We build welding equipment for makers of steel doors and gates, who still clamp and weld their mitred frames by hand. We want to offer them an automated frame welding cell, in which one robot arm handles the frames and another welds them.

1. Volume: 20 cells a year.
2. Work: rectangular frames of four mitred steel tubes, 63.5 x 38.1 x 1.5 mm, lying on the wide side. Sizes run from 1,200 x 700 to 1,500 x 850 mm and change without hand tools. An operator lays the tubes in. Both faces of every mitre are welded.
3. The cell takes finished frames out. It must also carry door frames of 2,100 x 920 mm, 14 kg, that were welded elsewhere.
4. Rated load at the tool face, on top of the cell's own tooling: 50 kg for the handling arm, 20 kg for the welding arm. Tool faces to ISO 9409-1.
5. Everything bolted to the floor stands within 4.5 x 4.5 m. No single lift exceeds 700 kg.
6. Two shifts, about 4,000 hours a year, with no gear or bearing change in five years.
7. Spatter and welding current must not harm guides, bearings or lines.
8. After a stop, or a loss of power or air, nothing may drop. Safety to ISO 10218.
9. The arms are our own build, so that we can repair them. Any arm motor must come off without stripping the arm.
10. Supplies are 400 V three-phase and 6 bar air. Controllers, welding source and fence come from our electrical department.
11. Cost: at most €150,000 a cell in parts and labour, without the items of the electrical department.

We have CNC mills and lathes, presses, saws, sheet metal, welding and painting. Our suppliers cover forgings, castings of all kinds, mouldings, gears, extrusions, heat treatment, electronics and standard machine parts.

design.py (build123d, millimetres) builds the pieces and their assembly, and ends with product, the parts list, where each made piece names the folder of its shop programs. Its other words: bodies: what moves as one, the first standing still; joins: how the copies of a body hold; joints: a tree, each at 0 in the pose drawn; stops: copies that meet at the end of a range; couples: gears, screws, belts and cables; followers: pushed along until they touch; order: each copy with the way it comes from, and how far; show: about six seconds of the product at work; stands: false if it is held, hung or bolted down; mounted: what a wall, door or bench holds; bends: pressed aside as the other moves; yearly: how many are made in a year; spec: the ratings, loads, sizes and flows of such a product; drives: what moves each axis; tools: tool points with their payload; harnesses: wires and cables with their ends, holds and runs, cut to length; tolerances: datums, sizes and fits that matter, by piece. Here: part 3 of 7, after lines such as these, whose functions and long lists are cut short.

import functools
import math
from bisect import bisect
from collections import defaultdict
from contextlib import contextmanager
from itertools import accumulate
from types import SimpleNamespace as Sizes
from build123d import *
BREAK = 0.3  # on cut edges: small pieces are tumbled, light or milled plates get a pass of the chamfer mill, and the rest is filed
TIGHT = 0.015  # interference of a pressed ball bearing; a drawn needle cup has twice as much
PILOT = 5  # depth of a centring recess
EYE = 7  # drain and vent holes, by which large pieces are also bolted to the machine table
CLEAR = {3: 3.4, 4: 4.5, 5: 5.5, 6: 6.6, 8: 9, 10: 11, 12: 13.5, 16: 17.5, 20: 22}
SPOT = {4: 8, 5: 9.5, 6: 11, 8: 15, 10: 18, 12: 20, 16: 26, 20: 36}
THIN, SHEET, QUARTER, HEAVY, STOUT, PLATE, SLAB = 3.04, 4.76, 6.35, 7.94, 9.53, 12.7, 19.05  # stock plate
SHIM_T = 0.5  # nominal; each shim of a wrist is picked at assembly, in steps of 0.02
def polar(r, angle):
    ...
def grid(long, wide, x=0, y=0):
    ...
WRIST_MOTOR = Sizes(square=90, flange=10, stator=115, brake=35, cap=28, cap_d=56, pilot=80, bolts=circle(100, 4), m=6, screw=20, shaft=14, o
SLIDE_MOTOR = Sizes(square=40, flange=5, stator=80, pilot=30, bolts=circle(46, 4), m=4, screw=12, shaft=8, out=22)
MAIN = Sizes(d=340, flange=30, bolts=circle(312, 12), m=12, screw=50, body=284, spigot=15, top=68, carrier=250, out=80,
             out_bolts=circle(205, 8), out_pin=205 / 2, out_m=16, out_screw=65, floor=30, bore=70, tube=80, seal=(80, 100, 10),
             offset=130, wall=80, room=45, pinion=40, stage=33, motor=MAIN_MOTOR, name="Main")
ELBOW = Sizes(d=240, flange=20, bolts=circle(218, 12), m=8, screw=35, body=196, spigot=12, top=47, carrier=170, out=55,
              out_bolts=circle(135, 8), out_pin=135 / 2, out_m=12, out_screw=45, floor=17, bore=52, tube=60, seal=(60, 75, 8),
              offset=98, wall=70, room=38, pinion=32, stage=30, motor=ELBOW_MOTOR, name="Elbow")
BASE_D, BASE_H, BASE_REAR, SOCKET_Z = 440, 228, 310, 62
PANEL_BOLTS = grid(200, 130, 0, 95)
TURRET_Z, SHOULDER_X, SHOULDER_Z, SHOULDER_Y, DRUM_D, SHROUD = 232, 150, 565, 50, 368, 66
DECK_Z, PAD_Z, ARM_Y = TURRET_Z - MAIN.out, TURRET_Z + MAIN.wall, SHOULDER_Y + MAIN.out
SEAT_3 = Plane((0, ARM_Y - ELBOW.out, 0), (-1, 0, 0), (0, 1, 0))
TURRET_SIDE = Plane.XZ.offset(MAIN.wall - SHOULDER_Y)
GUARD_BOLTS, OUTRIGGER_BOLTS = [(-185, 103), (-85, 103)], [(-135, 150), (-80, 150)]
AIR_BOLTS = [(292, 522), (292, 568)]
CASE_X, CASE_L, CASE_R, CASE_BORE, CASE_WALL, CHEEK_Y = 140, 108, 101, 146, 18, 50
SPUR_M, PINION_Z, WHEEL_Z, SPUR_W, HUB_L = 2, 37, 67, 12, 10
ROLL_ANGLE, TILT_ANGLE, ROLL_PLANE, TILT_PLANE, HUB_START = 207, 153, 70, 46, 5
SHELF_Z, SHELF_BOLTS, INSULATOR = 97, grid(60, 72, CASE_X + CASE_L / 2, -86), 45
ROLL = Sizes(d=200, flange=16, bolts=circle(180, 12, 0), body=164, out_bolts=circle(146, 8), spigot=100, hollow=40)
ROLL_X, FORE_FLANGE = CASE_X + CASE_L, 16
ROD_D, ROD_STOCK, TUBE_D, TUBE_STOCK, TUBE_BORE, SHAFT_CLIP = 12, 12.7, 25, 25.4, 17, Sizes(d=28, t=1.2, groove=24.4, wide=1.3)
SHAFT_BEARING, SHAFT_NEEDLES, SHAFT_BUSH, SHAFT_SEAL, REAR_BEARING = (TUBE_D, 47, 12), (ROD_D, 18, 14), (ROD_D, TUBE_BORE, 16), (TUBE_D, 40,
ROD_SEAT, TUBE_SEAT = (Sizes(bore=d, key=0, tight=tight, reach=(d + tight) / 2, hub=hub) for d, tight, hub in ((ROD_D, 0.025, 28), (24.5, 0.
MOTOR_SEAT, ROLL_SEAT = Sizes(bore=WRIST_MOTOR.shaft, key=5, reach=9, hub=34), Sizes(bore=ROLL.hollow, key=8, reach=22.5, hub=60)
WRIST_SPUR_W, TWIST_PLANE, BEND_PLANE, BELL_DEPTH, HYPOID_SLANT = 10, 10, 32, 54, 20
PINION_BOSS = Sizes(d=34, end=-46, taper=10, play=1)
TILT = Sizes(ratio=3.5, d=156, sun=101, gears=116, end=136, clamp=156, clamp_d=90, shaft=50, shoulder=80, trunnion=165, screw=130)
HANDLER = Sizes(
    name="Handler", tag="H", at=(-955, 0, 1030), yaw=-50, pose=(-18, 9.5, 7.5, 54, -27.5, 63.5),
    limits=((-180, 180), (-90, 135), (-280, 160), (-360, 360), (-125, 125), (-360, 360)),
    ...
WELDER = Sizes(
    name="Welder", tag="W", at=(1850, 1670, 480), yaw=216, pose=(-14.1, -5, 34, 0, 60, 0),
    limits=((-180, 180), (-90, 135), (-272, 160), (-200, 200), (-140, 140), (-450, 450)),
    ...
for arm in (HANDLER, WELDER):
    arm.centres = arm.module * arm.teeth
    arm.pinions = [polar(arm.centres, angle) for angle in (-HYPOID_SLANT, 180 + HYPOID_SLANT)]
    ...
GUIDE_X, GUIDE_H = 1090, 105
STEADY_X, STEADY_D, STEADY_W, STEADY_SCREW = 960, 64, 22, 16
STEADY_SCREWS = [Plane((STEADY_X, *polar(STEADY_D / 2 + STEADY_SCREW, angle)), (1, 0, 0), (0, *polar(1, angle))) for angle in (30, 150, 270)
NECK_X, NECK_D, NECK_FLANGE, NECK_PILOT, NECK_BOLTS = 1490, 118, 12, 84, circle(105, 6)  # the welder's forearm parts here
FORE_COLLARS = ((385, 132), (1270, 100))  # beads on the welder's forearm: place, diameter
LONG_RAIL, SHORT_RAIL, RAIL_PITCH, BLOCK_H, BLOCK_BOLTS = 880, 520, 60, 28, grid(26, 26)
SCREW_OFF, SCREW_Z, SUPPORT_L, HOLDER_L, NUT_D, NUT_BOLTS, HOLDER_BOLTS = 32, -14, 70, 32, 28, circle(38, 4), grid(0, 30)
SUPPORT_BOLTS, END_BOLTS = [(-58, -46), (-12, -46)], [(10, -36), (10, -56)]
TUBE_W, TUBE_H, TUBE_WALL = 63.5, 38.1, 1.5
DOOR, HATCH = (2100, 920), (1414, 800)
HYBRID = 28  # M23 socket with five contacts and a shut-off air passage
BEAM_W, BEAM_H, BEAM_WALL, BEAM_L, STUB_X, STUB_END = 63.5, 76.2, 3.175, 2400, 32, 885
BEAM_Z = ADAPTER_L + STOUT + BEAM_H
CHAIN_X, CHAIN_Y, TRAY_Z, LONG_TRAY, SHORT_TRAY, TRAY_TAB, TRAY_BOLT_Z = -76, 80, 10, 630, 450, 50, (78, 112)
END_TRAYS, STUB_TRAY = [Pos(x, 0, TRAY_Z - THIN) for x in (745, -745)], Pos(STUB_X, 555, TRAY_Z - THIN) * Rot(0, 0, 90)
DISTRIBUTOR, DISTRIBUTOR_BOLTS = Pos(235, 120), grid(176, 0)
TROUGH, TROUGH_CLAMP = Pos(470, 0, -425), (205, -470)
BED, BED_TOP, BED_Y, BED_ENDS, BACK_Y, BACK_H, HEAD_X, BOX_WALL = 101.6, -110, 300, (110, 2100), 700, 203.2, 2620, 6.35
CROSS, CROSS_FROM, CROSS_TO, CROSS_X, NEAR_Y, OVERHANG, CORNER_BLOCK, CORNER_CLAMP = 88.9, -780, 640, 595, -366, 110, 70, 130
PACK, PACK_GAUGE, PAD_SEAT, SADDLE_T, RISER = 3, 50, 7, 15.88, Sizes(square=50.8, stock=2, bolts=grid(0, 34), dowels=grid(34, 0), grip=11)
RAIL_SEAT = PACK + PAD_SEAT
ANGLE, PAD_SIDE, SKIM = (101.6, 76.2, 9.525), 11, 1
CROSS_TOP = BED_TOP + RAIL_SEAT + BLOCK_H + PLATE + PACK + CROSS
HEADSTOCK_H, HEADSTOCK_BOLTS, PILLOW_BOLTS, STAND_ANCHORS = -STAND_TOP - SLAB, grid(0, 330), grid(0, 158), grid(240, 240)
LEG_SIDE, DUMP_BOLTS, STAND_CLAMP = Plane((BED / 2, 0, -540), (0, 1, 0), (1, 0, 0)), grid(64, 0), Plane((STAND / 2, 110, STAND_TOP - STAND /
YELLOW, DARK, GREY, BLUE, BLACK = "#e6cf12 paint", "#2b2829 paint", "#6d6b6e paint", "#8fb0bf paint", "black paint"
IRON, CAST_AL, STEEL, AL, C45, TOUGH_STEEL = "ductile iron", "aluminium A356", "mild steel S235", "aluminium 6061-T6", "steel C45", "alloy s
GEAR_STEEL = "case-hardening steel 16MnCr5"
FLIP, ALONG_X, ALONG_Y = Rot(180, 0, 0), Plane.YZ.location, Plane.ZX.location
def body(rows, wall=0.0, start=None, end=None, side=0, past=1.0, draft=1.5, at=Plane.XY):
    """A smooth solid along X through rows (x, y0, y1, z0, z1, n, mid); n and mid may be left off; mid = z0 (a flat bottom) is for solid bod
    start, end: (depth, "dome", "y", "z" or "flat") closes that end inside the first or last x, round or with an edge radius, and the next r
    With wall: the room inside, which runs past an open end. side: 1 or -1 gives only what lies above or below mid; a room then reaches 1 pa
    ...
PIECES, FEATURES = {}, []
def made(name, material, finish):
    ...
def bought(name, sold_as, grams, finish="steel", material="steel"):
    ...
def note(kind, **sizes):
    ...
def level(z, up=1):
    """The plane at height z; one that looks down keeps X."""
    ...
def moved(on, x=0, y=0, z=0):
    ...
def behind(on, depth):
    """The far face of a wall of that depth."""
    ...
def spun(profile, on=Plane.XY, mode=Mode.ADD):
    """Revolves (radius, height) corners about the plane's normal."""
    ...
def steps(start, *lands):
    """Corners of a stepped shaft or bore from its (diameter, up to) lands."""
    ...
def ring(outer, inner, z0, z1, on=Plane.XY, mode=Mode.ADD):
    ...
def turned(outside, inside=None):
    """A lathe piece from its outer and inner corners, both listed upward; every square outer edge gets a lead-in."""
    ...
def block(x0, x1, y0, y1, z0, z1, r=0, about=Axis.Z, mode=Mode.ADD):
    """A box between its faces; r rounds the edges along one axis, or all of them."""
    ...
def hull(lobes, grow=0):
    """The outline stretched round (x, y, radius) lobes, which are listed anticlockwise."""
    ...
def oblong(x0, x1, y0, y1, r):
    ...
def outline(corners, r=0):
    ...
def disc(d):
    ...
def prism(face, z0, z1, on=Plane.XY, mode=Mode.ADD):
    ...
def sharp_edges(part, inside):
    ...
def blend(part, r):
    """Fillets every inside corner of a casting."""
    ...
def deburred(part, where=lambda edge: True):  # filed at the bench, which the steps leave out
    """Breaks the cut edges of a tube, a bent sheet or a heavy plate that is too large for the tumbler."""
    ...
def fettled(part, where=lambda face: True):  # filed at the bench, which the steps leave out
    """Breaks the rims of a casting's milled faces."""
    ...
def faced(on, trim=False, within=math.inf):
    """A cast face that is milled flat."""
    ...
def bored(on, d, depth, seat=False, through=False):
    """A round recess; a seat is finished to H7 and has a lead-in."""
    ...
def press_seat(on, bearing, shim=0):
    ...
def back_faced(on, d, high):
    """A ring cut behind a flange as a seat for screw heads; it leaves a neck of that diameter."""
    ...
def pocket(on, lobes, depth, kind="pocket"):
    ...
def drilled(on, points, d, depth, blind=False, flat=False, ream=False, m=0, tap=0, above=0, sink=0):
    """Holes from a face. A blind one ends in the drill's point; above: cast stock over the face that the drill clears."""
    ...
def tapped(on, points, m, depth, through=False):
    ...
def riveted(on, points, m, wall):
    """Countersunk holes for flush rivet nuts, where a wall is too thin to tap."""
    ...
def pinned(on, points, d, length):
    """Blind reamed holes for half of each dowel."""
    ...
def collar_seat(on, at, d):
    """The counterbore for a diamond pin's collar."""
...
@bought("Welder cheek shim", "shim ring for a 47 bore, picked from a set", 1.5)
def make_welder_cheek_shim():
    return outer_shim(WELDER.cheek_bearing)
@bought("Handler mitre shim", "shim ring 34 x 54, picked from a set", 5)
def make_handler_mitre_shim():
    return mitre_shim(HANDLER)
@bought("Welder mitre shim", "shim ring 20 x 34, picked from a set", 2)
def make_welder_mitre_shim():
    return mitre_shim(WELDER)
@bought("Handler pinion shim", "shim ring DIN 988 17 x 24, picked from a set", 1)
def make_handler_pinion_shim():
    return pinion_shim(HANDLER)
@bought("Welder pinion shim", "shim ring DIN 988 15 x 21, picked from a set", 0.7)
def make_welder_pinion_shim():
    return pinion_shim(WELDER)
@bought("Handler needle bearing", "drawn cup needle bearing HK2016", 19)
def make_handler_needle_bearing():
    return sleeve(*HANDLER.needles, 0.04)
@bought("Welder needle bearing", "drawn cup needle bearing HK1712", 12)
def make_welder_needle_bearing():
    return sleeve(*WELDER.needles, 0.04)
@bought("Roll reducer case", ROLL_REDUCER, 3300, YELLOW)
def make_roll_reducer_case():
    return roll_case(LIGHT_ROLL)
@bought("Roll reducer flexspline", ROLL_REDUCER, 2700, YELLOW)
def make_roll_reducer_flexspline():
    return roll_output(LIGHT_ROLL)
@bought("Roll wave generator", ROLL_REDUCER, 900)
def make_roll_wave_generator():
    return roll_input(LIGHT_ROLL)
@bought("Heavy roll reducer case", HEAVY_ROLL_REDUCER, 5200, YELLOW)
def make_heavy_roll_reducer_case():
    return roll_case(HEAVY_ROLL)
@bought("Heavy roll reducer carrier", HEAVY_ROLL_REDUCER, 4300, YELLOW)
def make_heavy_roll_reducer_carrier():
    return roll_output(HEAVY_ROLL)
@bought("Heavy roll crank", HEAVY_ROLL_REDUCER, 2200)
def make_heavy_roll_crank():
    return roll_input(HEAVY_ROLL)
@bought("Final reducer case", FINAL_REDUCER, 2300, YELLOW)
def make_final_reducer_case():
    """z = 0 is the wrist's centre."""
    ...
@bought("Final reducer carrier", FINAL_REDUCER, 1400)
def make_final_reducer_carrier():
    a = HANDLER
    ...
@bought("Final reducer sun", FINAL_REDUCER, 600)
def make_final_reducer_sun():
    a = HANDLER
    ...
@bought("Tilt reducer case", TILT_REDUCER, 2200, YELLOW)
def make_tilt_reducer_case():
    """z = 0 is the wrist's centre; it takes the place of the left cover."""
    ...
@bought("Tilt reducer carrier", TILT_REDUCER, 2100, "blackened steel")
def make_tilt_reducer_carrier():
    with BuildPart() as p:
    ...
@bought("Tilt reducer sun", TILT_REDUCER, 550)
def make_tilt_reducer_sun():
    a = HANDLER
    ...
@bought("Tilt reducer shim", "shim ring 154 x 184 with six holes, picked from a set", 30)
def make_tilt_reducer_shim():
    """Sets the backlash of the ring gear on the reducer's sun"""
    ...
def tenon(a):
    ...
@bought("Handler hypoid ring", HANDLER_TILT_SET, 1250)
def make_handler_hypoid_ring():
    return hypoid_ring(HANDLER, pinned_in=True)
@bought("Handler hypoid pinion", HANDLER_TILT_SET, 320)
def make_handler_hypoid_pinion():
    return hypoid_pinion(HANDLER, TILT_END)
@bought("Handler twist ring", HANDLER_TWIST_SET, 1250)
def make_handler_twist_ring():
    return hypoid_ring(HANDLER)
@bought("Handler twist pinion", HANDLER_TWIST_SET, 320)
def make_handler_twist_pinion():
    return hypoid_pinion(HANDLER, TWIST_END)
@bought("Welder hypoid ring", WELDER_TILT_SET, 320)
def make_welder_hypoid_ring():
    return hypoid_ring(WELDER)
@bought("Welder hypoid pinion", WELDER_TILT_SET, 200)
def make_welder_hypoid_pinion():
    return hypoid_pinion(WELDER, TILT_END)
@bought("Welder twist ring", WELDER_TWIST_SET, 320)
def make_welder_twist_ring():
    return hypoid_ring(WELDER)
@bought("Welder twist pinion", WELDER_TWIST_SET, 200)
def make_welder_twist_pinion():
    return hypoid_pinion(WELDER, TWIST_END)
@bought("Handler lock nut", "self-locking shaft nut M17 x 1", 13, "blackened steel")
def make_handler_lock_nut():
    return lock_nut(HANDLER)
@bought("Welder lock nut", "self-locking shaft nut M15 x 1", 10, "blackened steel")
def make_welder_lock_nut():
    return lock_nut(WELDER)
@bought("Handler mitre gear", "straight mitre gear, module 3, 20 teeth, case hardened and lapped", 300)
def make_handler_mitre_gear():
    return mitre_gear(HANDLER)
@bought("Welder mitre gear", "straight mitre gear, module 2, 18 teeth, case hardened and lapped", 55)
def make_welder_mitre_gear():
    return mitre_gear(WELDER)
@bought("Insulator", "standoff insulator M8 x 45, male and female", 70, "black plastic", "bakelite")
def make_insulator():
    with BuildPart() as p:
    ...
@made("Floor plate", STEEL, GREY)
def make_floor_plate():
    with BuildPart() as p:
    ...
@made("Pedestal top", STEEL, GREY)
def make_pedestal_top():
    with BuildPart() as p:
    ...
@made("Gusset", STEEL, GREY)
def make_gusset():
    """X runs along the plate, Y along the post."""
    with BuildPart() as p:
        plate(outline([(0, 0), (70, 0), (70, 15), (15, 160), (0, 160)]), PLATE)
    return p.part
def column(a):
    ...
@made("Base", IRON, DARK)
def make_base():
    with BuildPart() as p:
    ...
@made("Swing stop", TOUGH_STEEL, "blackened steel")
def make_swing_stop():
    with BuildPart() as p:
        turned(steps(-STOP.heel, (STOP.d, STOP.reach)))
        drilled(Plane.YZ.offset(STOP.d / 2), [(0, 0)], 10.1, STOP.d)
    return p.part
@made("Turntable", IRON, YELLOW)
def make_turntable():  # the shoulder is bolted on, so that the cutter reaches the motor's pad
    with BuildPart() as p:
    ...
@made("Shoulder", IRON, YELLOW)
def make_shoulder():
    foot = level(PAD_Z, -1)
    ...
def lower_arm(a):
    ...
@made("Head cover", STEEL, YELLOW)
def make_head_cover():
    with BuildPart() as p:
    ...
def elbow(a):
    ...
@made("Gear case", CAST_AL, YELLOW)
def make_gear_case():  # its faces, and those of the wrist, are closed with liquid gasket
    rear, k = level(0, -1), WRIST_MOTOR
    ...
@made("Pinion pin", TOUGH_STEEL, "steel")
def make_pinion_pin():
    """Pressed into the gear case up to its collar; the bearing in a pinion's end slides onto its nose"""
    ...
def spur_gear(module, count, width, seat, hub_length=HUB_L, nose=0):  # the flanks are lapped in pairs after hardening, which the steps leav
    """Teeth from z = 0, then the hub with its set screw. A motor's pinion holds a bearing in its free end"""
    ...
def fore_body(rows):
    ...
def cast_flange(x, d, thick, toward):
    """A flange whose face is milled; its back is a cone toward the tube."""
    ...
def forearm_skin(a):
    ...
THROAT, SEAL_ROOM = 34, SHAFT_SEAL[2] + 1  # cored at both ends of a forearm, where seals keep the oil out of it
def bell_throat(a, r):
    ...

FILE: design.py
def forearm_room(a):
    tube = [(min(y, z) - a.fore_wall, x) for x, y, z, _ in a.fore_rows[1:] if x < a.bell - 100]
    end = bell_throat(a, tube[-1][0]) if a is HANDLER else [(tube[-1][0], NECK_X + 1), (0, NECK_X + 1)]
    with BuildPart() as p:
        spun([(0, a.fore_x - 1), (THROAT / 2, a.fore_x - 1), (THROAT / 2, a.fore_x + 29), (46, a.fore_x + 39), *tube, *end], Plane.YZ)
        if a is HANDLER:  # its wide bell is cored out beside the bearing's boss
            for y in (-98, 44):
                block(a.bell - 74, a.bell - 14, y, y + 54, -48, 48, 16, None)
            block(a.bell - 42, a.bell - 16, -60, 60, -24, 0, 6, Axis.Y)
            ring(70, 0, a.bell - BELL_DEPTH + 4, a.bell + 1, Plane.YZ)
    return p.part


def bell(a):
    """The room for the wrist's input gears, with the shafts' front bearing and the fork's seat"""
    front, room = Plane.YZ.offset(a.bell), a.module * (a.teeth + 2) + 3.5
    bored(front, room, BELL_DEPTH)
    for y, z in a.pinions:
        bored(moved(front, y, z), room, BEND_PLANE + WRIST_SPUR_W + 2)
    press_seat(front.offset(-BELL_DEPTH), SHAFT_BEARING)
    bored(front.offset(-BELL_DEPTH - SHAFT_BEARING[2]), SHAFT_SEAL[1], SEAL_ROOM, seat=True)
    tapped(front, a.fork_bolts, a.fork_m, a.fork_screw - a.root + a.slot + 3)
    drilled(front, fork_dowels(a), 6, 11, blind=True, ream=True)
    grease_ports(bell_ports(a), above=1)


def grease_ports(ports, above=0):
    """Each gear room of a wrist is filled by one hole and vented by another: bell and cheeks with oil, and the tilt housing, which sealed bearings close, with grease"""
    for on, wall in ports:
        drilled(on, [(0, 0)], 5, wall, m=6, tap=9 if wall > 13 else wall, above=above)


def bell_ports(a):
    high = a.fork_rows[0][1]
    return [(moved(level(side * high, side), a.bell - 20), high - a.centres / 2) for side in (1, -1)]


def cheek_ports(a):
    r, y = a.cheek_d / 2 - 1.7, (a.floor + a.face) / 2 - 1
    return [(Plane((x, side * y, z), (0, 1, 0), (x, 0, z)), r - a.ring[1] / 2 - 1.5) for side in (1, -1) for x, z in (polar(r, 60), polar(r, -60))]


def housing_ports(a):
    return [(moved(level(side * a.half, side), 4, side * -8), a.half - a.mitre_room / 2 + 2) for side in (1, -1)]


def forearm(a):
    rear = behind(Plane.YZ, -a.fore_x)
    with BuildPart() as p:
        add(forearm_skin(a))
        add(forearm_room(a), mode=Mode.SUBTRACT)
        bored(rear, ROLL.spigot, PILOT, seat=True)
        press_seat(rear.offset(-PILOT), SHAFT_BEARING, REAR_BEARING - PILOT)  # the reducer's spigot shuts it in
        bored(rear.offset(-REAR_BEARING - SHAFT_BEARING[2]), SHAFT_SEAL[1], SEAL_ROOM + SHAFT_CLIP.wide, seat=True)
        back_faced(Plane.YZ.offset(a.fore_x + FORE_FLANGE), 131, 14)
        cleared(rear, ROLL.out_bolts, 8, FORE_FLANGE)
        if a is HANDLER:
            drilled(rear, grid(0, 150), EYE, FORE_FLANGE)
            bell(a)
        else:
            bored(Plane.YZ.offset(NECK_X), NECK_PILOT, PILOT, seat=True)
            back_faced(behind(Plane.YZ.offset(NECK_X), NECK_FLANGE), 93, 14)
            cleared(Plane.YZ.offset(NECK_X), NECK_BOLTS, 6, NECK_FLANGE)
            tapped(level(48.1), grid(40, 0, GUIDE_X), 6, 12, through=True)
            for angle in range(30, 360, 60):  # for equipment, round the rear bead
                tapped(Plane((FORE_COLLARS[0][0], *polar(FORE_COLLARS[0][1] / 2, angle)), z_dir=(0, *polar(1, angle))), [(0, 0)], 8, 8)
            for on in STEADY_SCREWS:
                tapped(on.offset(0.5), [(0, 0)], 8, 12, through=True)
        fettled(p.part, lambda face: face.center().X < a.bell - 1)  # its round flanges; the fork covers the bell's rim
    return p.part


def wrist_neck_skin():
    with BuildPart() as p:
        add(fore_body(WELDER.neck_rows))
        cast_flange(NECK_X, NECK_D, NECK_FLANGE, 1)
        faced(Plane.YZ.offset(WELDER.bell))
    return p.part


def wrist_neck_room():
    with BuildPart() as p:
        spun([(0, NECK_X - 1), (36, NECK_X - 1), *bell_throat(WELDER, 36)], Plane.YZ)
    return p.part


@made("Wrist neck", CAST_AL, YELLOW)
def make_wrist_neck():
    rear = behind(Plane.YZ, -NECK_X)
    with BuildPart() as p:
        add(wrist_neck_skin())
        add(wrist_neck_room(), mode=Mode.SUBTRACT)
        bored(rear, NECK_PILOT, PILOT, seat=True)
        tapped(rear, NECK_BOLTS, 6, NECK_FLANGE + 6, through=True)
        bell(WELDER)
    return p.part


@made("Centring ring", AL, "aluminium")
def make_centring_ring():
    with BuildPart() as p:
        turned(steps(0, (NECK_PILOT - 0.04, 2 * PILOT - 0.2)), steps(0, (72, 2 * PILOT - 0.2)))
    return p.part


@made("Shaft steady", AL, "aluminium")
def make_shaft_steady():
    """Three set screws centre it on the shafts, in the forearm's cast bore"""
    _, d, width = SHAFT_BEARING
    with BuildPart() as p:
        turned(steps(0, (STEADY_D, STEADY_W)), steps(0, (d - 7, STEADY_W - width), (d - 2 * TIGHT, STEADY_W)))
    return p.part


def fork_dowels(a):
    return grid(0, 2 * a.fork_bolts[-1][1])


def shaft_span(a, inner):
    """Where a drive shaft begins and ends along the forearm."""
    return (CASE_X + WRIST_MOTOR.out + 1, a.bell - TWIST_PLANE) if inner else (CASE_X + TILT_PLANE, a.bell - BEND_PLANE)


def clip_grooves(a):
    """On both sides of the tube's rear bearing."""
    return [a.fore_x + REAR_BEARING - SHAFT_CLIP.wide, a.fore_x + REAR_BEARING + SHAFT_BEARING[2]]


def needle_places(a):
    """The rod's bearings lie in the tube just inside its hubs, whose grip would pinch them."""
    start, end = shaft_span(a, False)
    return start + SPUR_W + HUB_L, end - WRIST_SPUR_W - HUB_L - SHAFT_NEEDLES[2]


def drive_shaft(a, inner):
    """Between its hubs it is hardened, as needles, seals and sliding bearings run on it; the seats stay tough"""
    start, end = shaft_span(a, inner)
    d, bore, seat = (ROD_STOCK, 0, ROD_SEAT) if inner else (TUBE_STOCK, TUBE_BORE, TUBE_SEAT)
    first, last = start + (SPUR_W + HUB_L) * (not inner), end - WRIST_SPUR_W - HUB_L
    with BuildPart() as p:
        note("sawn", axis="Z", centre=(0, 0, 0), section={"type": "round", "d": d} if inner else {"type": "tube", "d": d, "wall": round((d - bore) / 2, 1)}, start=start, end=end, mitre=0)
        note("skin", d=d, z0=first, z1=last)
        ring(d, bore, start, end)
        ground((ROD_D if inner else TUBE_D) - 0.01, first, last, d)
        ground(seat.bore + seat.tight, last, end, d)
        if not inner:
            ground(seat.bore + seat.tight, start, first, d)
            rear, front = needle_places(a)
            for span in ((start, rear + SHAFT_NEEDLES[2]), (front, end)):
                ground(SHAFT_NEEDLES[1] - 2 * TIGHT, *span, bore, inside=True)
            for x in clip_grooves(a):
                ground(SHAFT_CLIP.groove, x, x + SHAFT_CLIP.wide, d)
    return p.part


def fork_skin(a):
    """The origin is the wrist's centre; Y is the tilt axis."""
    r = a.cheek_d / 2
    with BuildPart() as p:
        add(body([(x, -z, z, -y, y, 5, 0) for x, z, y in a.fork_rows], at=Plane.XZ))
        spun([(0, -a.face), (r - 2, -a.face), (r, 0), (r - 2, a.face), (0, a.face)], Plane.XZ)
        for on in (behind(Plane.YZ, a.root), Plane.XZ.offset(a.face), Plane.ZX.offset(a.face)):
            faced(on)
        blend(p.part, 6)
    return p.part


def fork_room(a):
    with BuildPart() as p:
        block(-a.slot, a.cheek_d / 2 + 10, -a.half - 2, a.half + 2, -a.cheek_d / 2 - 5, a.cheek_d / 2 + 5, 4)
        if a is WELDER:
            k = PINION_BOSS
            for y, z in a.pinions:
                spun([(0, -a.root), *steps(-a.root, (k.d, k.end)), (a.needles[1] / 2, k.end + k.taper), (0, k.end + k.taper)], moved(Plane.YZ, y, z), Mode.SUBTRACT)
    return p.part


def cheek_side(side):
    """Looks out of the fork along the tilt axis, X forward."""
    return Plane((0, 0, 0), (1, 0, 0), (0, side, 0))


def fork(a):
    rear = Plane((-a.root, 0, 0), (0, -1, 0), (-1, 0, 0))
    with BuildPart() as p:
        add(fork_skin(a))
        add(fork_room(a), mode=Mode.SUBTRACT)
        for side in (1, -1):
            if a is WELDER:
                pocket(level(-a.cheek_d / 2, -1), oblong(3 - a.slot, -20, *sorted((side * 5, side * (a.half + PINION_BOSS.play))), 10), a.cheek_d / 2)
            bored(cheek_side(side).offset(a.face), a.ring[1] + 4, a.face - a.floor, seat=True)
            floor, seal = a.floor, a.seal
            if side < 0:  # the cross shaft has two bearings in this cheek, as the tilt housing runs on its end
                press_seat(cheek_side(side).offset(floor), a.cheek_bearing, SHIM_T)
                floor, seal = floor - a.cheek_bearing[2] - SHIM_T, a.cheek_seal
            bored(cheek_side(side).offset(floor), *seal[1:], seat=True)
            bored(cheek_side(side).offset(floor - seal[2]), seal[0] + 3, floor - seal[2] - a.half - 2, through=True)
            tapped(cheek_side(side).offset(a.face), a.cover_bolts, a.m, 2 * a.m + 1)
        for y, z in a.pinions:
            press_seat(moved(rear, y, z), a.pinion_bearing)
            bored(moved(rear, y, z, -a.pinion_bearing[2]), a.pinion_bearing[1] - 6, 1)  # clears the inner ring
            tapped(moved(rear, y, z), a.retainer_bolts, a.retainer_screw[0], a.retainer_screw[1] - 1)
        drilled(rear, a.pinions, a.needles[1] - 2 * TIGHT, a.root - a.ring[1] / 2 - 4, flat=True, ream=True)
        drilled(rear, a.pinions, a.shank + 2, a.root - a.ring[0] / 2 + 5, flat=True)
        drilled(Plane.YZ.offset(-a.slot), a.fork_bolts, CLEAR[a.fork_m], a.root - a.slot, sink=2.24 * a.fork_m)
        hole_and_slot(rear, *fork_dowels(a), 6, 18)
        grease_ports(cheek_ports(a), above=1)
    return p.part


def retainer(a):
    """Holds a pinion's bearing in the fork against the thrust of its teeth"""
    d, t = a.retainer
    with BuildPart() as p:
        plate(disc(d) - disc(a.pinion_bearing[1] - 5), t)
        cleared(level(t), a.retainer_bolts, a.retainer_screw[0], t)
    return p.part


def wrist_cover(a):
    """Its H7 bore slides over the outer ring of a bearing that is already on its shaft; a shim behind the ring sets the preload."""
    lip, end, r = a.face - 2, a.journal + a.bearing[2] + SHIM_T, a.cover_d / 2
    with BuildPart() as p:
        turned([*steps(lip, (a.ring[1] + 3.96, a.face), (a.cover_d, a.face + 5)), (r - 2.5 * a.m, a.face + 5), (r - 4 * a.m, a.journal + 5), (a.bearing[1] / 2 + 4, end + 4)],
               steps(lip, (a.ring[1] + 1, a.face + 1), (a.ring[0], a.journal), (a.bearing[1], end), (a.bearing[1] - 5, end + 0.9), (0, end + 4)))
        cleared(level(a.face + 5), a.cover_bolts, a.m, 5)
    return p.part


def cap_bolts(a):
    return grid(*[2 * a.half - 3 * a.cap_m] * 2)


def tilt_housing(a):
    """X runs to the flange, Y along the tilt axis."""
    lobes = [(0, 0, a.half), (a.tilt_end - 1, 1 - a.half, 1), (a.tilt_end - 1, a.half - 1, 1)]
    left, right, front = cheek_side(1).offset(a.half), cheek_side(-1).offset(a.half), Plane.YZ.offset(a.tilt_end)
    with BuildPart() as p:
        billet(left, lobes, 2 * a.half)
        bored(left, a.seal[0] + 0.02, 3, seat=True)
        press_seat(right, a.bearing, SHIM_T)
        bored(right.offset(-a.bearing[2] - SHIM_T), a.mitre_room, a.back + 1.5)
        bored(front, a.bearing[1], a.tilt_end - a.back, seat=True)
        bored(Plane.YZ.offset(a.back), a.mitre_room, a.back - a.mitre_room / 4)
        tapped(left.offset(-3), a.core_bolts, a.core_m, a.half - 5, through=True)
        drilled(left.offset(-3), a.core_pins, a.core_pin, a.half - 5, ream=True)  # right through, so that the reamer reaches the trunnion from the other cheek
        tapped(front, cap_bolts(a), a.cap_m, 2 * a.cap_m + 7)
        grease_ports(housing_ports(a))
    return p.part


def billet(on, lobes, depth):
    """A piece milled all round from a block, below the plane."""
    note("billet", on=on, lobes=lobes, depth=depth)
    prism(hull(lobes), -depth, 0, on)


def gear_carrier(a):
    """Lands of a shaft that carries a ring gear: seal track, shoulder, ring gear flange, its pilot and the journal"""
    return (a.seal[0], a.floor), (a.seal[0] + 5, a.floor + 1), (a.ring[0] - 6, a.web[0]), (a.seal[0], a.journal), (a.bearing[0] + TIGHT, a.journal + a.bearing[2])


def ring_seat(a):
    thick = a.web[0] - a.floor - 1
    tapped(level(a.web[0]), a.ring_bolts, a.m, thick, through=True)
    drilled(level(a.web[0]), [a.ring_pin], a.m, thick, ream=True)


def trunnion_screw(a):
    return TILT.screw if a is HANDLER else 50


def trunnion_grip(a):
    return trunnion_screw(a) - (2.5 if a is HANDLER else 2) * a.core_m


def trunnion(a):
    """The welder's carries its ring gear; the handler's passes through the tilt reducer, and takes a conduit clamp in its end."""
    start, grip = a.half - 3, trunnion_grip(a)
    lands = ((a.seal[0], TILT.shoulder), (TILT.shaft - 0.01, TILT.trunnion)) if a is HANDLER else gear_carrier(a)
    end = lands[-1][1]
    with BuildPart() as p:
        turned(steps(start, *lands))
        pinned(level(start, -1), a.core_pins, a.core_pin, a.pin_l)
        if a is HANDLER:  # its long holes are drilled from both ends
            tapped(level(end), [(0, 0)], 8, 14)
            cleared(level(start + grip), a.core_bolts, a.core_m, grip / 2, sunk=end - start - grip)
            drilled(level(start, -1), a.core_bolts, CLEAR[a.core_m] + 1, grip / 2, blind=True)
        else:
            ring_seat(a)
            cleared(level(start + grip), a.core_bolts, a.core_m, grip, sunk=end - start - grip)
    return p.part


def mitre_seat(a, end):
    """The mortise for a mitre gear's tenon, and the hole for the screw that draws it in."""
    pocket(level(a.back, -1), tenon(a), 5.5)
    spotfaced(level(a.back + MITRE_GRIP), [(0, 0)], SPOT[a.core_m], end - a.back - MITRE_GRIP)
    cleared(level(a.back, -1), [(0, 0)], a.core_m, MITRE_GRIP)


MITRE_GRIP = 22


def cross_shaft(a):
    with BuildPart() as p:
        turned(steps(a.back, (a.bearing[0], a.half), *gear_carrier(a)))
        ring_seat(a)
        mitre_seat(a, a.journal + a.bearing[2])
    return p.part


def tool_flange(a):
    """z = 0 is the tool face."""
    bore, depth = a.flange_bore
    with BuildPart() as p:
        turned(steps(-a.flange_t, (round(0.94 * a.flange_d), -9), (a.flange_d, 0)), steps(-a.flange_t, (a.hub + 0.02, 3 - a.flange_t), (0, -depth), (bore, 0)))
        cleared(level(-depth), a.hub_bolts, a.core_m, a.flange_t - depth - 3)
        drilled(level(-depth), a.hub_pins, a.core_pin, a.flange_t - depth - 3, ream=True)
        tapped(Plane.XY, a.tool_bolts, a.tool_m, 1.5 * a.tool_m)
        drilled(Plane.XY, [a.tool_pin], a.tool_m, 11, blind=True, ream=True)
        collar_seat(Plane.XY, a.tool_pin, a.tool_m)
        if a is HANDLER:
            collar_seat(level(3 - a.flange_t, -1), *a.hub_pins, a.core_pin)
    return p.part


def outrigger(a):
    """Reaches from the turret round the lower arm to the shoulder's axis, where it holds the dress pack."""
    edge, top = a.hub_y + 8, SHOULDER_Z - PAD_Z - 2.5 * HEAVY
    a0, b0 = (-50, edge), (-190, edge)
    tip = a0[0] - SHOULDER_X
    with BuildPart() as p:
        plate(outline([(-165, 132), (-50, 132), a0, b0]), HEAVY, [(a0, b0, [(140, 45), (tip + 20, top + 35), (tip - 25, top + 25), (tip - 35, top - 20), (0, 20)])])
        deburred(p.part)
        cleared(level(HEAVY), OUTRIGGER_BOLTS, 8, HEAVY)
        tapped(flange_plane(a0, b0, HEAVY), [(tip, top)], 8, HEAVY, through=True)
    return p.part


GUARD = Pos(0, 128, PAD_Z + 2.5 * SHEET) * Plane.XZ.location
GUARD_CLAMP = Plane((-250 - 2.5 * SHEET, 20, 410), (0, 1, 0), (-1, 0, 0))


@made("Motor guard", "structural steel S355", YELLOW)
def make_motor_guard():
    foot, rear = ((-205, 0), (-65, 0)), ((-250, 270), (-250, 60))
    with BuildPart() as p:
        plate(outline([*foot, (-65, 20), (-45, 40), (-45, 310), (-200, 310), *rear, (-205, 20)]), SHEET, [(*foot, [(140, 26), (0, 26)]), (*rear, [(210, 200), (0, 200)])])
        fillet(sharp_edges(p.part, False), BREAK)  # filed at the bench, which the steps leave out
        cleared(Plane(GUARD.inverse() * Pos(0, 0, PAD_Z + SHEET)), GUARD_BOLTS, 8, SHEET)
        riveted(Plane(GUARD.inverse() * GUARD_CLAMP.location), [(0, 0)], 6, SHEET)
    return p.part


@made("Elbow shelf", AL, "black paint")
def make_elbow_shelf():
    with BuildPart() as p:
        plate(hull(oblong(-50, 245, -138, 60, 15)), STOUT)
        cleared(level(STOUT), SHELF_BOLTS, 8, STOUT)
        tapped(level(STOUT), [*FEEDER_BOLTS, SHELF_HOLDER], 8, STOUT, through=True)
    return p.part


FEEDER_BOLTS, SHELF_HOLDER = grid(150, 156, 60, -32), (215, 30)


@made("Handler column", STEEL, GREY)
def make_handler_column():
    return column(HANDLER)


@made("Welder column", STEEL, GREY)
def make_welder_column():
    return column(WELDER)


@made("Roll pinion", GEAR_STEEL, "steel")
def make_roll_pinion():
    return spur_gear(SPUR_M, PINION_Z, SPUR_W, MOTOR_SEAT, ROLL_PLANE - HUB_START)


@made("Tilt pinion", GEAR_STEEL, "steel")
def make_tilt_pinion():
    return spur_gear(SPUR_M, PINION_Z, SPUR_W, MOTOR_SEAT, TILT_PLANE - HUB_START, ROLL_PLANE - TILT_PLANE)


@made("Roll wheel", GEAR_STEEL, "steel")
def make_roll_wheel():
    return spur_gear(SPUR_M, WHEEL_Z, SPUR_W, ROLL_SEAT)


@made("Tilt wheel", GEAR_STEEL, "steel")
def make_tilt_wheel():
    return spur_gear(SPUR_M, WHEEL_Z, SPUR_W, TUBE_SEAT)


@made("Handler lower arm", CAST_AL, YELLOW)
def make_handler_lower_arm():
    return lower_arm(HANDLER)


@made("Welder lower arm", CAST_AL, YELLOW)
def make_welder_lower_arm():
    return lower_arm(WELDER)


@made("Handler outrigger", "structural steel S355", YELLOW)
def make_handler_outrigger():
    return outrigger(HANDLER)


@made("Welder outrigger", "structural steel S355", YELLOW)
def make_welder_outrigger():
    return outrigger(WELDER)


@made("Handler elbow", IRON, YELLOW)
def make_handler_elbow():
    return elbow(HANDLER)


@made("Welder elbow", IRON, YELLOW)
def make_welder_elbow():
    return elbow(WELDER)

@made("Handler forearm", CAST_AL, YELLOW)
def make_handler_forearm():
    return forearm(HANDLER)


@made("Welder forearm", CAST_AL, YELLOW)
def make_welder_forearm():
    return forearm(WELDER)


@made("Handler inner shaft", TOUGH_STEEL, "steel")
def make_handler_inner_shaft():
    return drive_shaft(HANDLER, True)


@made("Welder inner shaft", TOUGH_STEEL, "steel")
def make_welder_inner_shaft():
    return drive_shaft(WELDER, True)


@made("Handler outer shaft", TOUGH_STEEL, "steel")
def make_handler_outer_shaft():
    return drive_shaft(HANDLER, False)


@made("Welder outer shaft", TOUGH_STEEL, "steel")
def make_welder_outer_shaft():
    return drive_shaft(WELDER, False)


@made("Handler wrist gear", GEAR_STEEL, "steel")
def make_handler_wrist_gear():
    return spur_gear(HANDLER.module, HANDLER.teeth, WRIST_SPUR_W, ROD_SEAT)


@made("Welder wrist gear", GEAR_STEEL, "steel")
def make_welder_wrist_gear():
    return spur_gear(WELDER.module, WELDER.teeth, WRIST_SPUR_W, ROD_SEAT)


@made("Handler tube gear", GEAR_STEEL, "steel")
def make_handler_tube_gear():
    return spur_gear(HANDLER.module, HANDLER.teeth, WRIST_SPUR_W, TUBE_SEAT)


@made("Welder tube gear", GEAR_STEEL, "steel")
def make_welder_tube_gear():
    return spur_gear(WELDER.module, WELDER.teeth, WRIST_SPUR_W, TUBE_SEAT)


@made("Handler fork", CAST_AL, YELLOW)
def make_handler_fork():
    return fork(HANDLER)


@made("Welder fork", CAST_AL, YELLOW)
def make_welder_fork():
    return fork(WELDER)


@made("Handler retainer", "structural steel S355", "blackened steel")
def make_handler_retainer():
    return retainer(HANDLER)


@made("Welder retainer", "structural steel S355", "blackened steel")
def make_welder_retainer():
    return retainer(WELDER)


@made("Handler wrist cover", AL, YELLOW)
def make_handler_wrist_cover():
    return wrist_cover(HANDLER)


@made("Welder wrist cover", AL, YELLOW)
def make_welder_wrist_cover():
    return wrist_cover(WELDER)


@made("Handler tilt housing", AL, YELLOW)
def make_handler_tilt_housing():
    return tilt_housing(HANDLER)


@made("Welder tilt housing", AL, YELLOW)
def make_welder_tilt_housing():
    return tilt_housing(WELDER)


@made("Welder nose cap", STEEL, "blackened steel")
def make_welder_nose_cap():
    a = WELDER
    with BuildPart() as p:
        plate(hull(oblong(*[1 - a.half, a.half - 1] * 2, 3)) - disc(a.bearing[1] - 5), THIN)
        cleared(level(THIN), cap_bolts(a), a.cap_m, THIN)
    return p.part


@made("Handler trunnion", C45, "steel")
def make_handler_trunnion():
    return trunnion(HANDLER)


@made("Welder trunnion", C45, "steel")
def make_welder_trunnion():
    return trunnion(WELDER)


@made("Handler cross shaft", C45, "steel")
def make_handler_cross_shaft():
    return cross_shaft(HANDLER)


@made("Welder cross shaft", C45, "steel")
def make_welder_cross_shaft():
    return cross_shaft(WELDER)


@made("Welder spindle", C45, "steel")
def make_welder_spindle():
    a = WELDER
    end = a.nose - a.flange_t + 3
    with BuildPart() as p:
        turned(steps(a.back, (a.bearing[0] + TIGHT, a.tilt_end - SHIM_T), (a.hub, end)))
        mitre_seat(a, end)
        tapped(level(end), a.hub_bolts, a.core_m, 18)
        pinned(level(end), a.hub_pins, a.core_pin, a.pin_l)
    return p.part


@made("Welder bearing spacer", C45, "steel")
def make_welder_bearing_spacer():
    """The shim beside it sets the spindle's preload; another lets the nose cap clamp the outer rings"""
    a = WELDER
    length = a.tilt_end - a.back - 2 * (a.bearing[2] + SHIM_T)
    with BuildPart() as p:
        turned(steps(0, (a.bearing[1] - 0.1, length)), steps(0, (a.bearing[1] - 6, length)))
    return p.part


@made("Handler flange", C45, "blackened steel")
def make_handler_flange():
    return tool_flange(HANDLER)


@made("Welder flange", C45, "blackened steel")
def make_welder_flange():
    return tool_flange(WELDER)


# ---------------------------------------------------------------- Cable holders and electrics

# Feet of the posts to which an arm's harness is tied
BASE_POST = Plane((-135, 27, DECK_Z - MAIN.floor), (1, 0, 0), (0, 0, -1))
BASE_EARTH = Plane((-235, -58, 138), (0, -1, 0), (-1, 0, 0))  # behind the connector panel
TURRET_POST = Plane((27, -135, PAD_Z))
ELBOW_POST = moved(Plane.XZ.offset(ELBOW.wall - SEAT_3.origin.Y), 29, 58)
HOLDER_H, CONDUIT, SLEEVE_H, CLIP_H, TONGUE = 32, 42.6, 26, 12, 2
SOCKET_BOLTS, BATTERY_BOLTS, BOARD_BOLTS = grid(130, 32, 0, SOCKET_Z), grid(148, 0, 0, 131), grid(62, 22, 0, 140)
BOARD, BOARD_T, STANDOFF = (70, 30), 1.6, 8


def tie_post(length, m=8, flats=13):
    with BuildPart() as p:
        prism(across_flats(flats, 6), 0, 12)
        ring(flats - 0.4, 0, 12, length)
        stud(m, max(12, 1.25 * m))
    return p.part


def conduit_holder(bore, high, m, length):
    """The conduit runs along X."""
    with BuildPart() as p:
        prism(across_flats(17, 6), 0, high - bore / 2 - 2)
        ring(bore + 9, bore, -12, 12, moved(Plane.YZ, 0, high))
        stud(m, length)
    return p.part


@bought("Short tie post", "spacer post M8 x 80", 75, "zinc steel")
def make_short_tie_post():
    return tie_post(80)


@bought("Tie post", "spacer post M8 x 120", 120, "zinc steel")
def make_tie_post():
    return tie_post(120)


@bought("Long tie post", "spacer post M12 x 220", 490, "blackened steel")
def make_long_tie_post():
    return tie_post(220, 12, 19)


@bought("Conduit holder", "conduit clamp NW32 on M8 stud", 40, "black plastic", "PA6")
def make_conduit_holder():
    return conduit_holder(CONDUIT, HOLDER_H, 8, 10)


@bought("Sleeve holder", "conduit clamp NW26 on M8 stud", 30, "black plastic", "PA6")
def make_sleeve_holder():
    return conduit_holder(35, SLEEVE_H, 8, 12)


@bought("Hose clamp", "hose clamp 14 mm on M6 stud", 12, "black plastic", "PA6")
def make_hose_clamp():
    return conduit_holder(14, CLIP_H, 6, 16)


@bought("Cable clamp", "cable clamp 7 mm on M6 stud", 10, "black plastic", "PA6")
def make_cable_clamp():
    return conduit_holder(7, CLIP_H, 6, 16)


@made("Connector panel", STEEL, DARK)
def make_connector_panel():
    with BuildPart() as p:
        plate(hull(oblong(-112, 112, 16, 174, 8)) - hull(oblong(-56, 56, SOCKET_Z - 18, SOCKET_Z + 18, 3)), SHEET)
        cleared(level(SHEET), PANEL_BOLTS, 6, SHEET)
        cleared(level(SHEET), BOARD_BOLTS, 3, SHEET)
        drilled(level(SHEET), [BATTERY_LEADS], 8, SHEET)
        tapped(level(SHEET), SOCKET_BOLTS + BATTERY_BOLTS, 4, SHEET, through=True)
    return p.part


BATTERY_LEADS = (-55, 140)


@bought("Robot socket", "heavy-duty modular bulkhead socket size 24B, with power, signal and air inserts and earth terminal", 520, "aluminium", "aluminium")
def make_robot_socket():
    with BuildPart() as p:
        block(-70, 70, SOCKET_Z - 21.5, SOCKET_Z + 21.5, 0, 4, 4)
        block(-60, 60, SOCKET_Z - 21.5, SOCKET_Z + 21.5, 0, 29, 4)
        block(-55.5, 55.5, SOCKET_Z - 17.5, SOCKET_Z + 17.5, -SHEET - 1, 0, 4)
        block(-56, 56, SOCKET_Z - 18, SOCKET_Z + 18, 18, 29, 3, mode=Mode.SUBTRACT)
        cleared(level(4), SOCKET_BOLTS, 4, 4)
    return p.part


@bought("Battery box", "battery box with four C cells, 6 V, screw lid", 360, "black plastic", "ABS")
def make_battery_box():
    with BuildPart() as p:
        block(-80, 80, 100, 164, 0, 4, 4)
        block(-67, 67, 101, 163, 4, 38, 6)
        block(-62, 62, 120, 159, 0, 5, mode=Mode.SUBTRACT)
        ring(7.6, 0, -SHEET - 2, 5, Plane((*BATTERY_LEADS, 0)))  # grommet of its leads
        cleared(level(4), BATTERY_BOLTS, 4, 4)
    return p.part


@made("Backup board", "FR4", "green")
def make_backup_board():
    with BuildPart() as p:
        block(-BOARD[0] / 2, BOARD[0] / 2, -BOARD[1] / 2, BOARD[1] / 2, 0, BOARD_T)
        drilled(level(BOARD_T), BOARD_HOLES, 3.2, BOARD_T)
    return p.part


BOARD_HOLES = grid(62, 22)


@bought("Board standoff", "hexagon spacer M3 x 8, tapped through", 1.2, "brass", "brass")
def make_board_standoff():
    with BuildPart() as p:
        prism(across_flats(5.5, 6), 0, STANDOFF)
        tapped(level(STANDOFF), [(0, 0)], 3, STANDOFF, through=True)
    return p.part


# Mouths of the distributor: six hybrid sockets for hose and bus cable, round its sides from +X on, and three motor sockets on top
HOSE_PORTS = [Plane((*at, 30), (0, 0, 1), (*polar(1, angle), 0)) for at, angle in (((81, 0), 0), ((35, 43), 90), ((-35, 43), 90), ((-81, 0), 180), ((-35, -43), 270), ((35, -43), 270))]
MOTOR_PORTS = [Plane((x, 0, 60)) for x in (-45, 0, 45)]


@bought("Distributor", "field distributor for air, 48 V, 24 V and CAN, with fused outputs", 750, "aluminium", "aluminium")
def make_distributor():
    with BuildPart() as p:
        block(-97, 97, -20, 20, 0, 6, 6)
        block(-75, 75, -40, 40, 0, 50, 6)
        for on in HOSE_PORTS + MOTOR_PORTS:
            ring(HYBRID if on in HOSE_PORTS else 16, 0, -12, 0, on)
        cleared(level(6), DISTRIBUTOR_BOLTS, 6, 6)
    return p.part


def energy_chain(fast, towed, span, high):
    """Links moulded onto one band, which bends as the carriage tows it. One end bracket lies under a clamp at the origin,
    the other `towed` along X, over a clamp that hangs `high`; the bend is `fast` away."""
    z, r, wall = CLIP_H + TONGUE, span / 2, 1.6
    top = z + span + high
    path = Wire([Edge.make_line((16, 0, z), (fast, 0, z)), Edge.make_three_point_arc((fast, 0, z), (fast + r, 0, z + r), (fast, 0, z + span)), Edge.make_line((fast, 0, z + span), (towed + 16, 0, z + span))])
    count = round(path.length / 30)
    link = Solid.make_box(24, 44, 20, Plane((-12, -22, -10))) - Solid.make_box(24, 44 - 2 * wall, 20, Plane((-12, wall - 22, wall - 10)))
    with BuildPart() as p:
        prism(hull([(-span, z + r, r - 9), (fast, z + r, r - 9)]) - hull([(-span, z + r, r - 9 - wall), (fast, z + r, r - 9 - wall)]), -23, 23, Plane.XZ)
        block(-2 * span, 16, -30, 30, -30, z + r, mode=Mode.SUBTRACT)
        block(-2 * span, towed + 16, -30, 30, z + r, 2 * span, mode=Mode.SUBTRACT)
        add([Plane(path @ t, path % t, (path % t).cross(Vector(0, 1, 0))) * link for t in ((k + 0.5) / count for k in range(count))])
        for x, tongue, web in ((0, 0, (0, z - 9)), (towed, top, (z + span + 9, top))):
            block(x - 12, x + 26, -22, 22, tongue, tongue + TONGUE)
            block(x + 26 - wall, x + 26, -22, 22, *web)
            cleared(level(tongue + TONGUE), [(x, 0)], 8, TONGUE)
    return p.part


GRIPPER_SPAN = BEAM_Z + BLOCK_H - SLEEVE_H - CLIP_H - 2 * TONGUE - TRAY_Z
BED_SPAN = CROSS_TOP - CROSS - 2 * (CLIP_H + TONGUE) - TROUGH.position.Z - THIN
REACH = [(size - TUBE_W) / 2 for size in DOOR]
CHAIN_STARTS = {"End": END_TRAYS[0].position.X + 15 - LONG_TRAY / 2, "Stub": STUB_TRAY.position.Y + 15 - SHORT_TRAY / 2}


@bought("End energy chain", "one-piece band energy chain 40 x 16, R 56, 31 links, with end brackets", 350, "black plastic", "PP")
def make_end_energy_chain():
    return energy_chain(645, REACH[0] + CHAIN_X - CHAIN_STARTS["End"], GRIPPER_SPAN, SLEEVE_H)


@bought("Stub energy chain", "one-piece band energy chain 40 x 16, R 56, 22 links, with end brackets", 250, "black plastic", "PP")
def make_stub_energy_chain():
    return energy_chain(255, REACH[1] + CHAIN_X - CHAIN_STARTS["Stub"], GRIPPER_SPAN, SLEEVE_H)


@bought("Bed energy chain", "one-piece band energy chain 40 x 16, R 170, 31 links, with end brackets", 350, "black plastic", "PP")
def make_bed_energy_chain():
    return energy_chain(260, TROUGH.position.X + TROUGH_CLAMP[0] - CROSS_X, BED_SPAN, CLIP_H)


for kind in ("End", "Stub", "Bed"):
    PIECES[kind + " energy chain"]["flexible"] = True

AIR_BRACKET = Pos(AIR_BOLTS[0][0] + 42, SHOULDER_Y - MAIN.wall - 2.5 * HEAVY, 0) * Plane((0, 0, 0), (0, -1, 0), (-1, 0, 0)).location
AIR_UNIT_BOLTS = grid(0, 40, 215, 545)
AIR_PORTS, AIR_COIL = {"air in": (400, 578, 42), "air out": (400, 578, -2)}, (400, 555, 20)


@made("Air unit bracket", STEEL, "#5f7684 paint")
def make_air_unit_bracket():
    foot = ((0, 585), (0, 505))
    with BuildPart() as p:
        plate(outline([*foot, (30, 505), (230, 450), (230, 585)]), HEAVY, [(*foot, [(80, 40), (0, 40)])])
        cleared(Plane(AIR_BRACKET.inverse() * TURRET_SIDE.offset(HEAVY).location), AIR_BOLTS, 8, HEAVY)
        tapped(level(HEAVY), AIR_UNIT_BOLTS, 6, HEAVY, through=True)
    return p.part


@bought("Air service unit", "air service unit: 1.5 l receiver, filter, two regulators, 24 V safety dump valve at the outlet, 6 bar", 2900, "#a9b5b0 paint", "aluminium")
def make_air_service_unit():
    with BuildPart() as p:
        block(200, 260, 515, 580, -6, 0)
        block(232, 400, 572, 584, -20, 60)
        block(290, 350, 530, 572, -10, 50)
        block(365, 400, 544, 572, 5, 35, 3, Axis.Y)  # the dump valve's coil
        spun([(0, -62), (30, -60), (52, -50), (62, -32), (62, 80), (52, 98), (0, 108)], Plane((320, 480, 0)))
        for x in (305, 375):
            spun([(0, 0), *steps(0, (40, 36), (16, 85), (32, 112)), (0, 112)], Plane((x, 584, 20), (1, 0, 0), (0, 1, 0)))
        cleared(Plane.XY, AIR_UNIT_BOLTS, 6, 6)
    return p.part


DUMP_PORTS = {"valve in": ((-30, -40, 26), (0, -1, 0)), "valve out": ((0, 40, 26), (0, 1, 0)), "coil": ((20, -40, 26), (0, -1, 0))}


@bought("Dump valve", "safety dump valve G1/4, 24 V, exhausts when off, with silencer and padlock eye", 480, "aluminium", "aluminium")
def make_dump_valve():
    with BuildPart() as p:
        block(-42, 42, -20, 20, 0, 6, 4)
        block(-24, 24, -20, 20, 0, 44)
        block(-42, 36, -40, -14, 12, 44, 3)
        block(-14, 14, 20, 40, 12, 40, 3)
        ring(20, 0, 44, 80)
        cleared(level(6), DUMP_BOLTS, 6, 6)
    return p.part


# ---------------------------------------------------------------- Slides and clamps, alike on gripper and fixture


def rail_bolts(length, every=2):
    return [(x, 0) for x in range(20, length, every * RAIL_PITCH)]


def rail(length):
    with BuildPart() as p:
        block(0, length, -7.5, 7.5, 0, 15)
        for y in (-7.5, 5.5):
            block(0, length, y, y + 2, 7, 11, mode=Mode.SUBTRACT)
        cleared(level(10), rail_bolts(length, 1), 4, 10, sunk=5)  # the caps of its holes are left out
    return p.part


def ball_screw(length):
    with BuildPart() as p:
        turned(steps(-46, (8, -32), (12, 0), (16, length), (10, length + 15)))
    return p.part


GUIDE, BALL_SCREW = "profile rail guide size 15, rail cut to length, with high narrow block", "ball screw 16 x 5 with flange nut, ends machined"


@bought("Long rail", GUIDE, 1270, "blackened steel")
def make_long_rail():
    return rail(LONG_RAIL)


@bought("Short rail", GUIDE, 750, "blackened steel")
def make_short_rail():
    return rail(SHORT_RAIL)


@bought("Long ball screw", BALL_SCREW, 1250, "blackened steel")
def make_long_ball_screw():
    return ball_screw(LONG_RAIL)


@bought("Short ball screw", BALL_SCREW, 760, "blackened steel")
def make_short_ball_screw():
    return ball_screw(SHORT_RAIL)


@bought("Slide coupling", "clamp coupling 8 x 8, 20 x 26", 18, "aluminium", "aluminium")
def make_slide_coupling():
    return sleeve(8, 20, 26)


@bought("Guide block", GUIDE, 180)
def make_guide_block():
    with BuildPart() as p:
        block(-30, 30, -17, 17, 4.5, BLOCK_H)
        block(-30, 30, -7.55, 7.55, 0, 15.05, mode=Mode.SUBTRACT)
        for y in (-7.6, 5.6):
            block(-30, 30, y, y + 2, 7.05, 10.95)
        tapped(level(BLOCK_H), BLOCK_BOLTS, 4, 6)
    return p.part


@bought("Ball nut", BALL_SCREW, 190)
def make_ball_nut():
    with BuildPart() as p:
        turned(steps(-HOLDER_L, (NUT_D - 0.04, 0), (47, 10)), steps(-HOLDER_L, (16.06, 10)))
        cleared(level(10), NUT_BOLTS, 5, 10)
    return p.part


@bought("Drive support", "ball screw support unit with paired 7001 bearings and motor bracket", 420, "aluminium", "aluminium")
def make_drive_support():
    """Along Z like the screw; it bolts to the beam with either side."""
    with BuildPart() as p:
        block(-SCREW_OFF, SCREW_OFF, -40, 22, -SUPPORT_L, -0.05, 4)
        spun([(0, -SUPPORT_L), *steps(-SUPPORT_L, (SLIDE_MOTOR.pilot, -32), (12.04, 0)), (0, 0)], mode=Mode.SUBTRACT)
        block(-10, 10, 0, 22, -60, -34, mode=Mode.SUBTRACT)
        tapped(Plane((0, 0, -SUPPORT_L), (0, 1, 0), (0, 0, -1)), SLIDE_MOTOR.bolts, 4, 9)
        cleared(Plane.YZ.offset(SCREW_OFF), [(z - SCREW_Z, x) for x, z in SUPPORT_BOLTS], 6, 2 * SCREW_OFF)
    return p.part


@bought("End support", "ball screw end support with floating 6000 bearing", 160, "aluminium", "aluminium")
def make_end_support():
    with BuildPart() as p:
        block(-SCREW_OFF, SCREW_OFF, -50, 17, 1, 19, 4)
        ring(10.04, 0, 1, 19, mode=Mode.SUBTRACT)
        cleared(Plane.YZ.offset(SCREW_OFF), [(z - SCREW_Z, x) for x, z in END_BOLTS], 6, 2 * SCREW_OFF)
    return p.part


def support_bolts(length):
    return SUPPORT_BOLTS + [(length + x, z) for x, z in END_BOLTS]


def beam_side(at, side, off):
    """The plane beside a slide's beam, and what turns (along, height) into its coordinates."""
    return Plane(at * cheek_side(side).offset(off).location), lambda points: [(x, -side * z) for x, z in points]


def slide_holes(at, side, length):
    """The gripper's light beams carry rail and supports in rivet nuts."""
    on, laid_on = beam_side(at, side, BEAM_W / 2)
    riveted(Plane(at), rail_bolts(length), 4, BEAM_WALL)
    riveted(on, laid_on(support_bolts(length)), 6, BEAM_WALL)


def pad_packs(length):
    count = round((length - 40) / 150)
    return [20 + k * (length - 40) / count for k in range(count + 1)]


def pad_bolts(length):
    return [p for x in pad_packs(length) for p in grid(0, PACK_GAUGE, x)]


def pad_dowels(length):
    return grid(length - 160, 0, length / 2)


def pad_holes(at, length):
    """In the top of a steel beam, for its rail pad."""
    top = Plane(at).offset(-RAIL_SEAT)
    tapped(top, pad_bolts(length), 6, BOX_WALL, through=True)
    drilled(top, pad_dowels(length), 6, BOX_WALL, ream=True)


def rail_seat(top, length, start, end):
    """The rail lies against the shoulder on +Y; the pad's screws stand on both sides of it."""
    seat = top.offset(PAD_SEAT - ANGLE[2])
    pocket(top, oblong(start - 15, end + 15, -14.5, 7.5, 10), ANGLE[2] - PAD_SEAT)
    tapped(seat, rail_bolts(length), 4, PAD_SEAT, through=True)
    drilled(seat, pad_dowels(length), 6, PAD_SEAT, ream=True)
    cleared(top, pad_bolts(length), 6, ANGLE[2])

def pad_place(length, width, side):
    """Where an angle's heel lies, seen from its slide; for the other hand it is turned end for end."""
    return Pos(length * (side < 0), side * (width / 2 + PAD_SIDE + SKIM), ANGLE[2] - PAD_SEAT) * (FLIP if side > 0 else Rot(0, 180, 0))


def rail_pad(length, width, sides):
    """Rail seat and support seats are cut on the one piece, so that screw and rail are parallel whatever the beam is like"""
    w, h, t = ANGLE
    start, end = -SUPPORT_L if 1 in sides else -22, length + SUPPORT_L
    with BuildPart() as p:
        note("sawn", axis="X", centre=(0, 0, 0), section={"type": "angle", "w": w, "h": h, "wall": t}, start=start, end=end, mitre=0)
        prism(outline([(0, 0), (w, 0), (w, t), (t, t), (t, h), (0, h)]), start, end, Plane.YZ)
        rail_seat(moved(level(0, -1), 0, -width / 2 - PAD_SIDE - SKIM), length, start, end)
        for near, far in ((start - 15, 3), (length - 3, end + 15)):
            pocket(Plane.XZ, oblong(near, far, -15, h + 15, 10), SKIM)
        tapped(Plane.XZ.offset(-SKIM), [(x if side > 0 else length - x, t - PAD_SEAT - z) for side in sides for x, z in support_bolts(length)], 6, t - SKIM, through=True)
    return p.part


@made("Long rail pad", STEEL, BLUE)
def make_long_rail_pad():
    return rail_pad(LONG_RAIL, BED, [-1])


@made("Short rail pad", STEEL, BLUE)
def make_short_rail_pad():
    return rail_pad(SHORT_RAIL, CROSS, [1, -1])


@made("Back rail pad", STEEL, BLUE)
def make_back_rail_pad():
    t = ANGLE[2]
    with BuildPart() as p:
        flat_bar("X", (0, 0, t / 2 - PAD_SEAT), 63.5, t, LONG_RAIL)
        rail_seat(level(t - PAD_SEAT), LONG_RAIL, 0, LONG_RAIL)
    return p.part


def pack(long, wide, holes, m):
    with BuildPart() as p:
        block(-long / 2, long / 2, -wide / 2, wide / 2, 0, PACK, 2)
        cleared(level(PACK), holes, m, PACK)
    return p.part


PEELABLE = "peelable steel shim {}, 5 mm in layers of 0.05, peeled to fit"


@bought("Pad shim", PEELABLE.format("20 x 62"), 28)
def make_pad_shim():
    return pack(20, 62, grid(0, PACK_GAUGE), 6)


@bought("Riser shim", PEELABLE.format("50 x 50"), 55)
def make_riser_shim():
    return pack(50, 50, RISER.bolts + RISER.dowels, 6)


@bought("Neck shim", PEELABLE.format("40 x 40"), 32)
def make_neck_shim():
    return pack(40, 40, [(0, 0)], 16)


@bought("Pillow block shim", PEELABLE.format("60 x 206"), 280)
def make_pillow_block_shim():
    return pack(60, 206, PILLOW_BOLTS, 16)
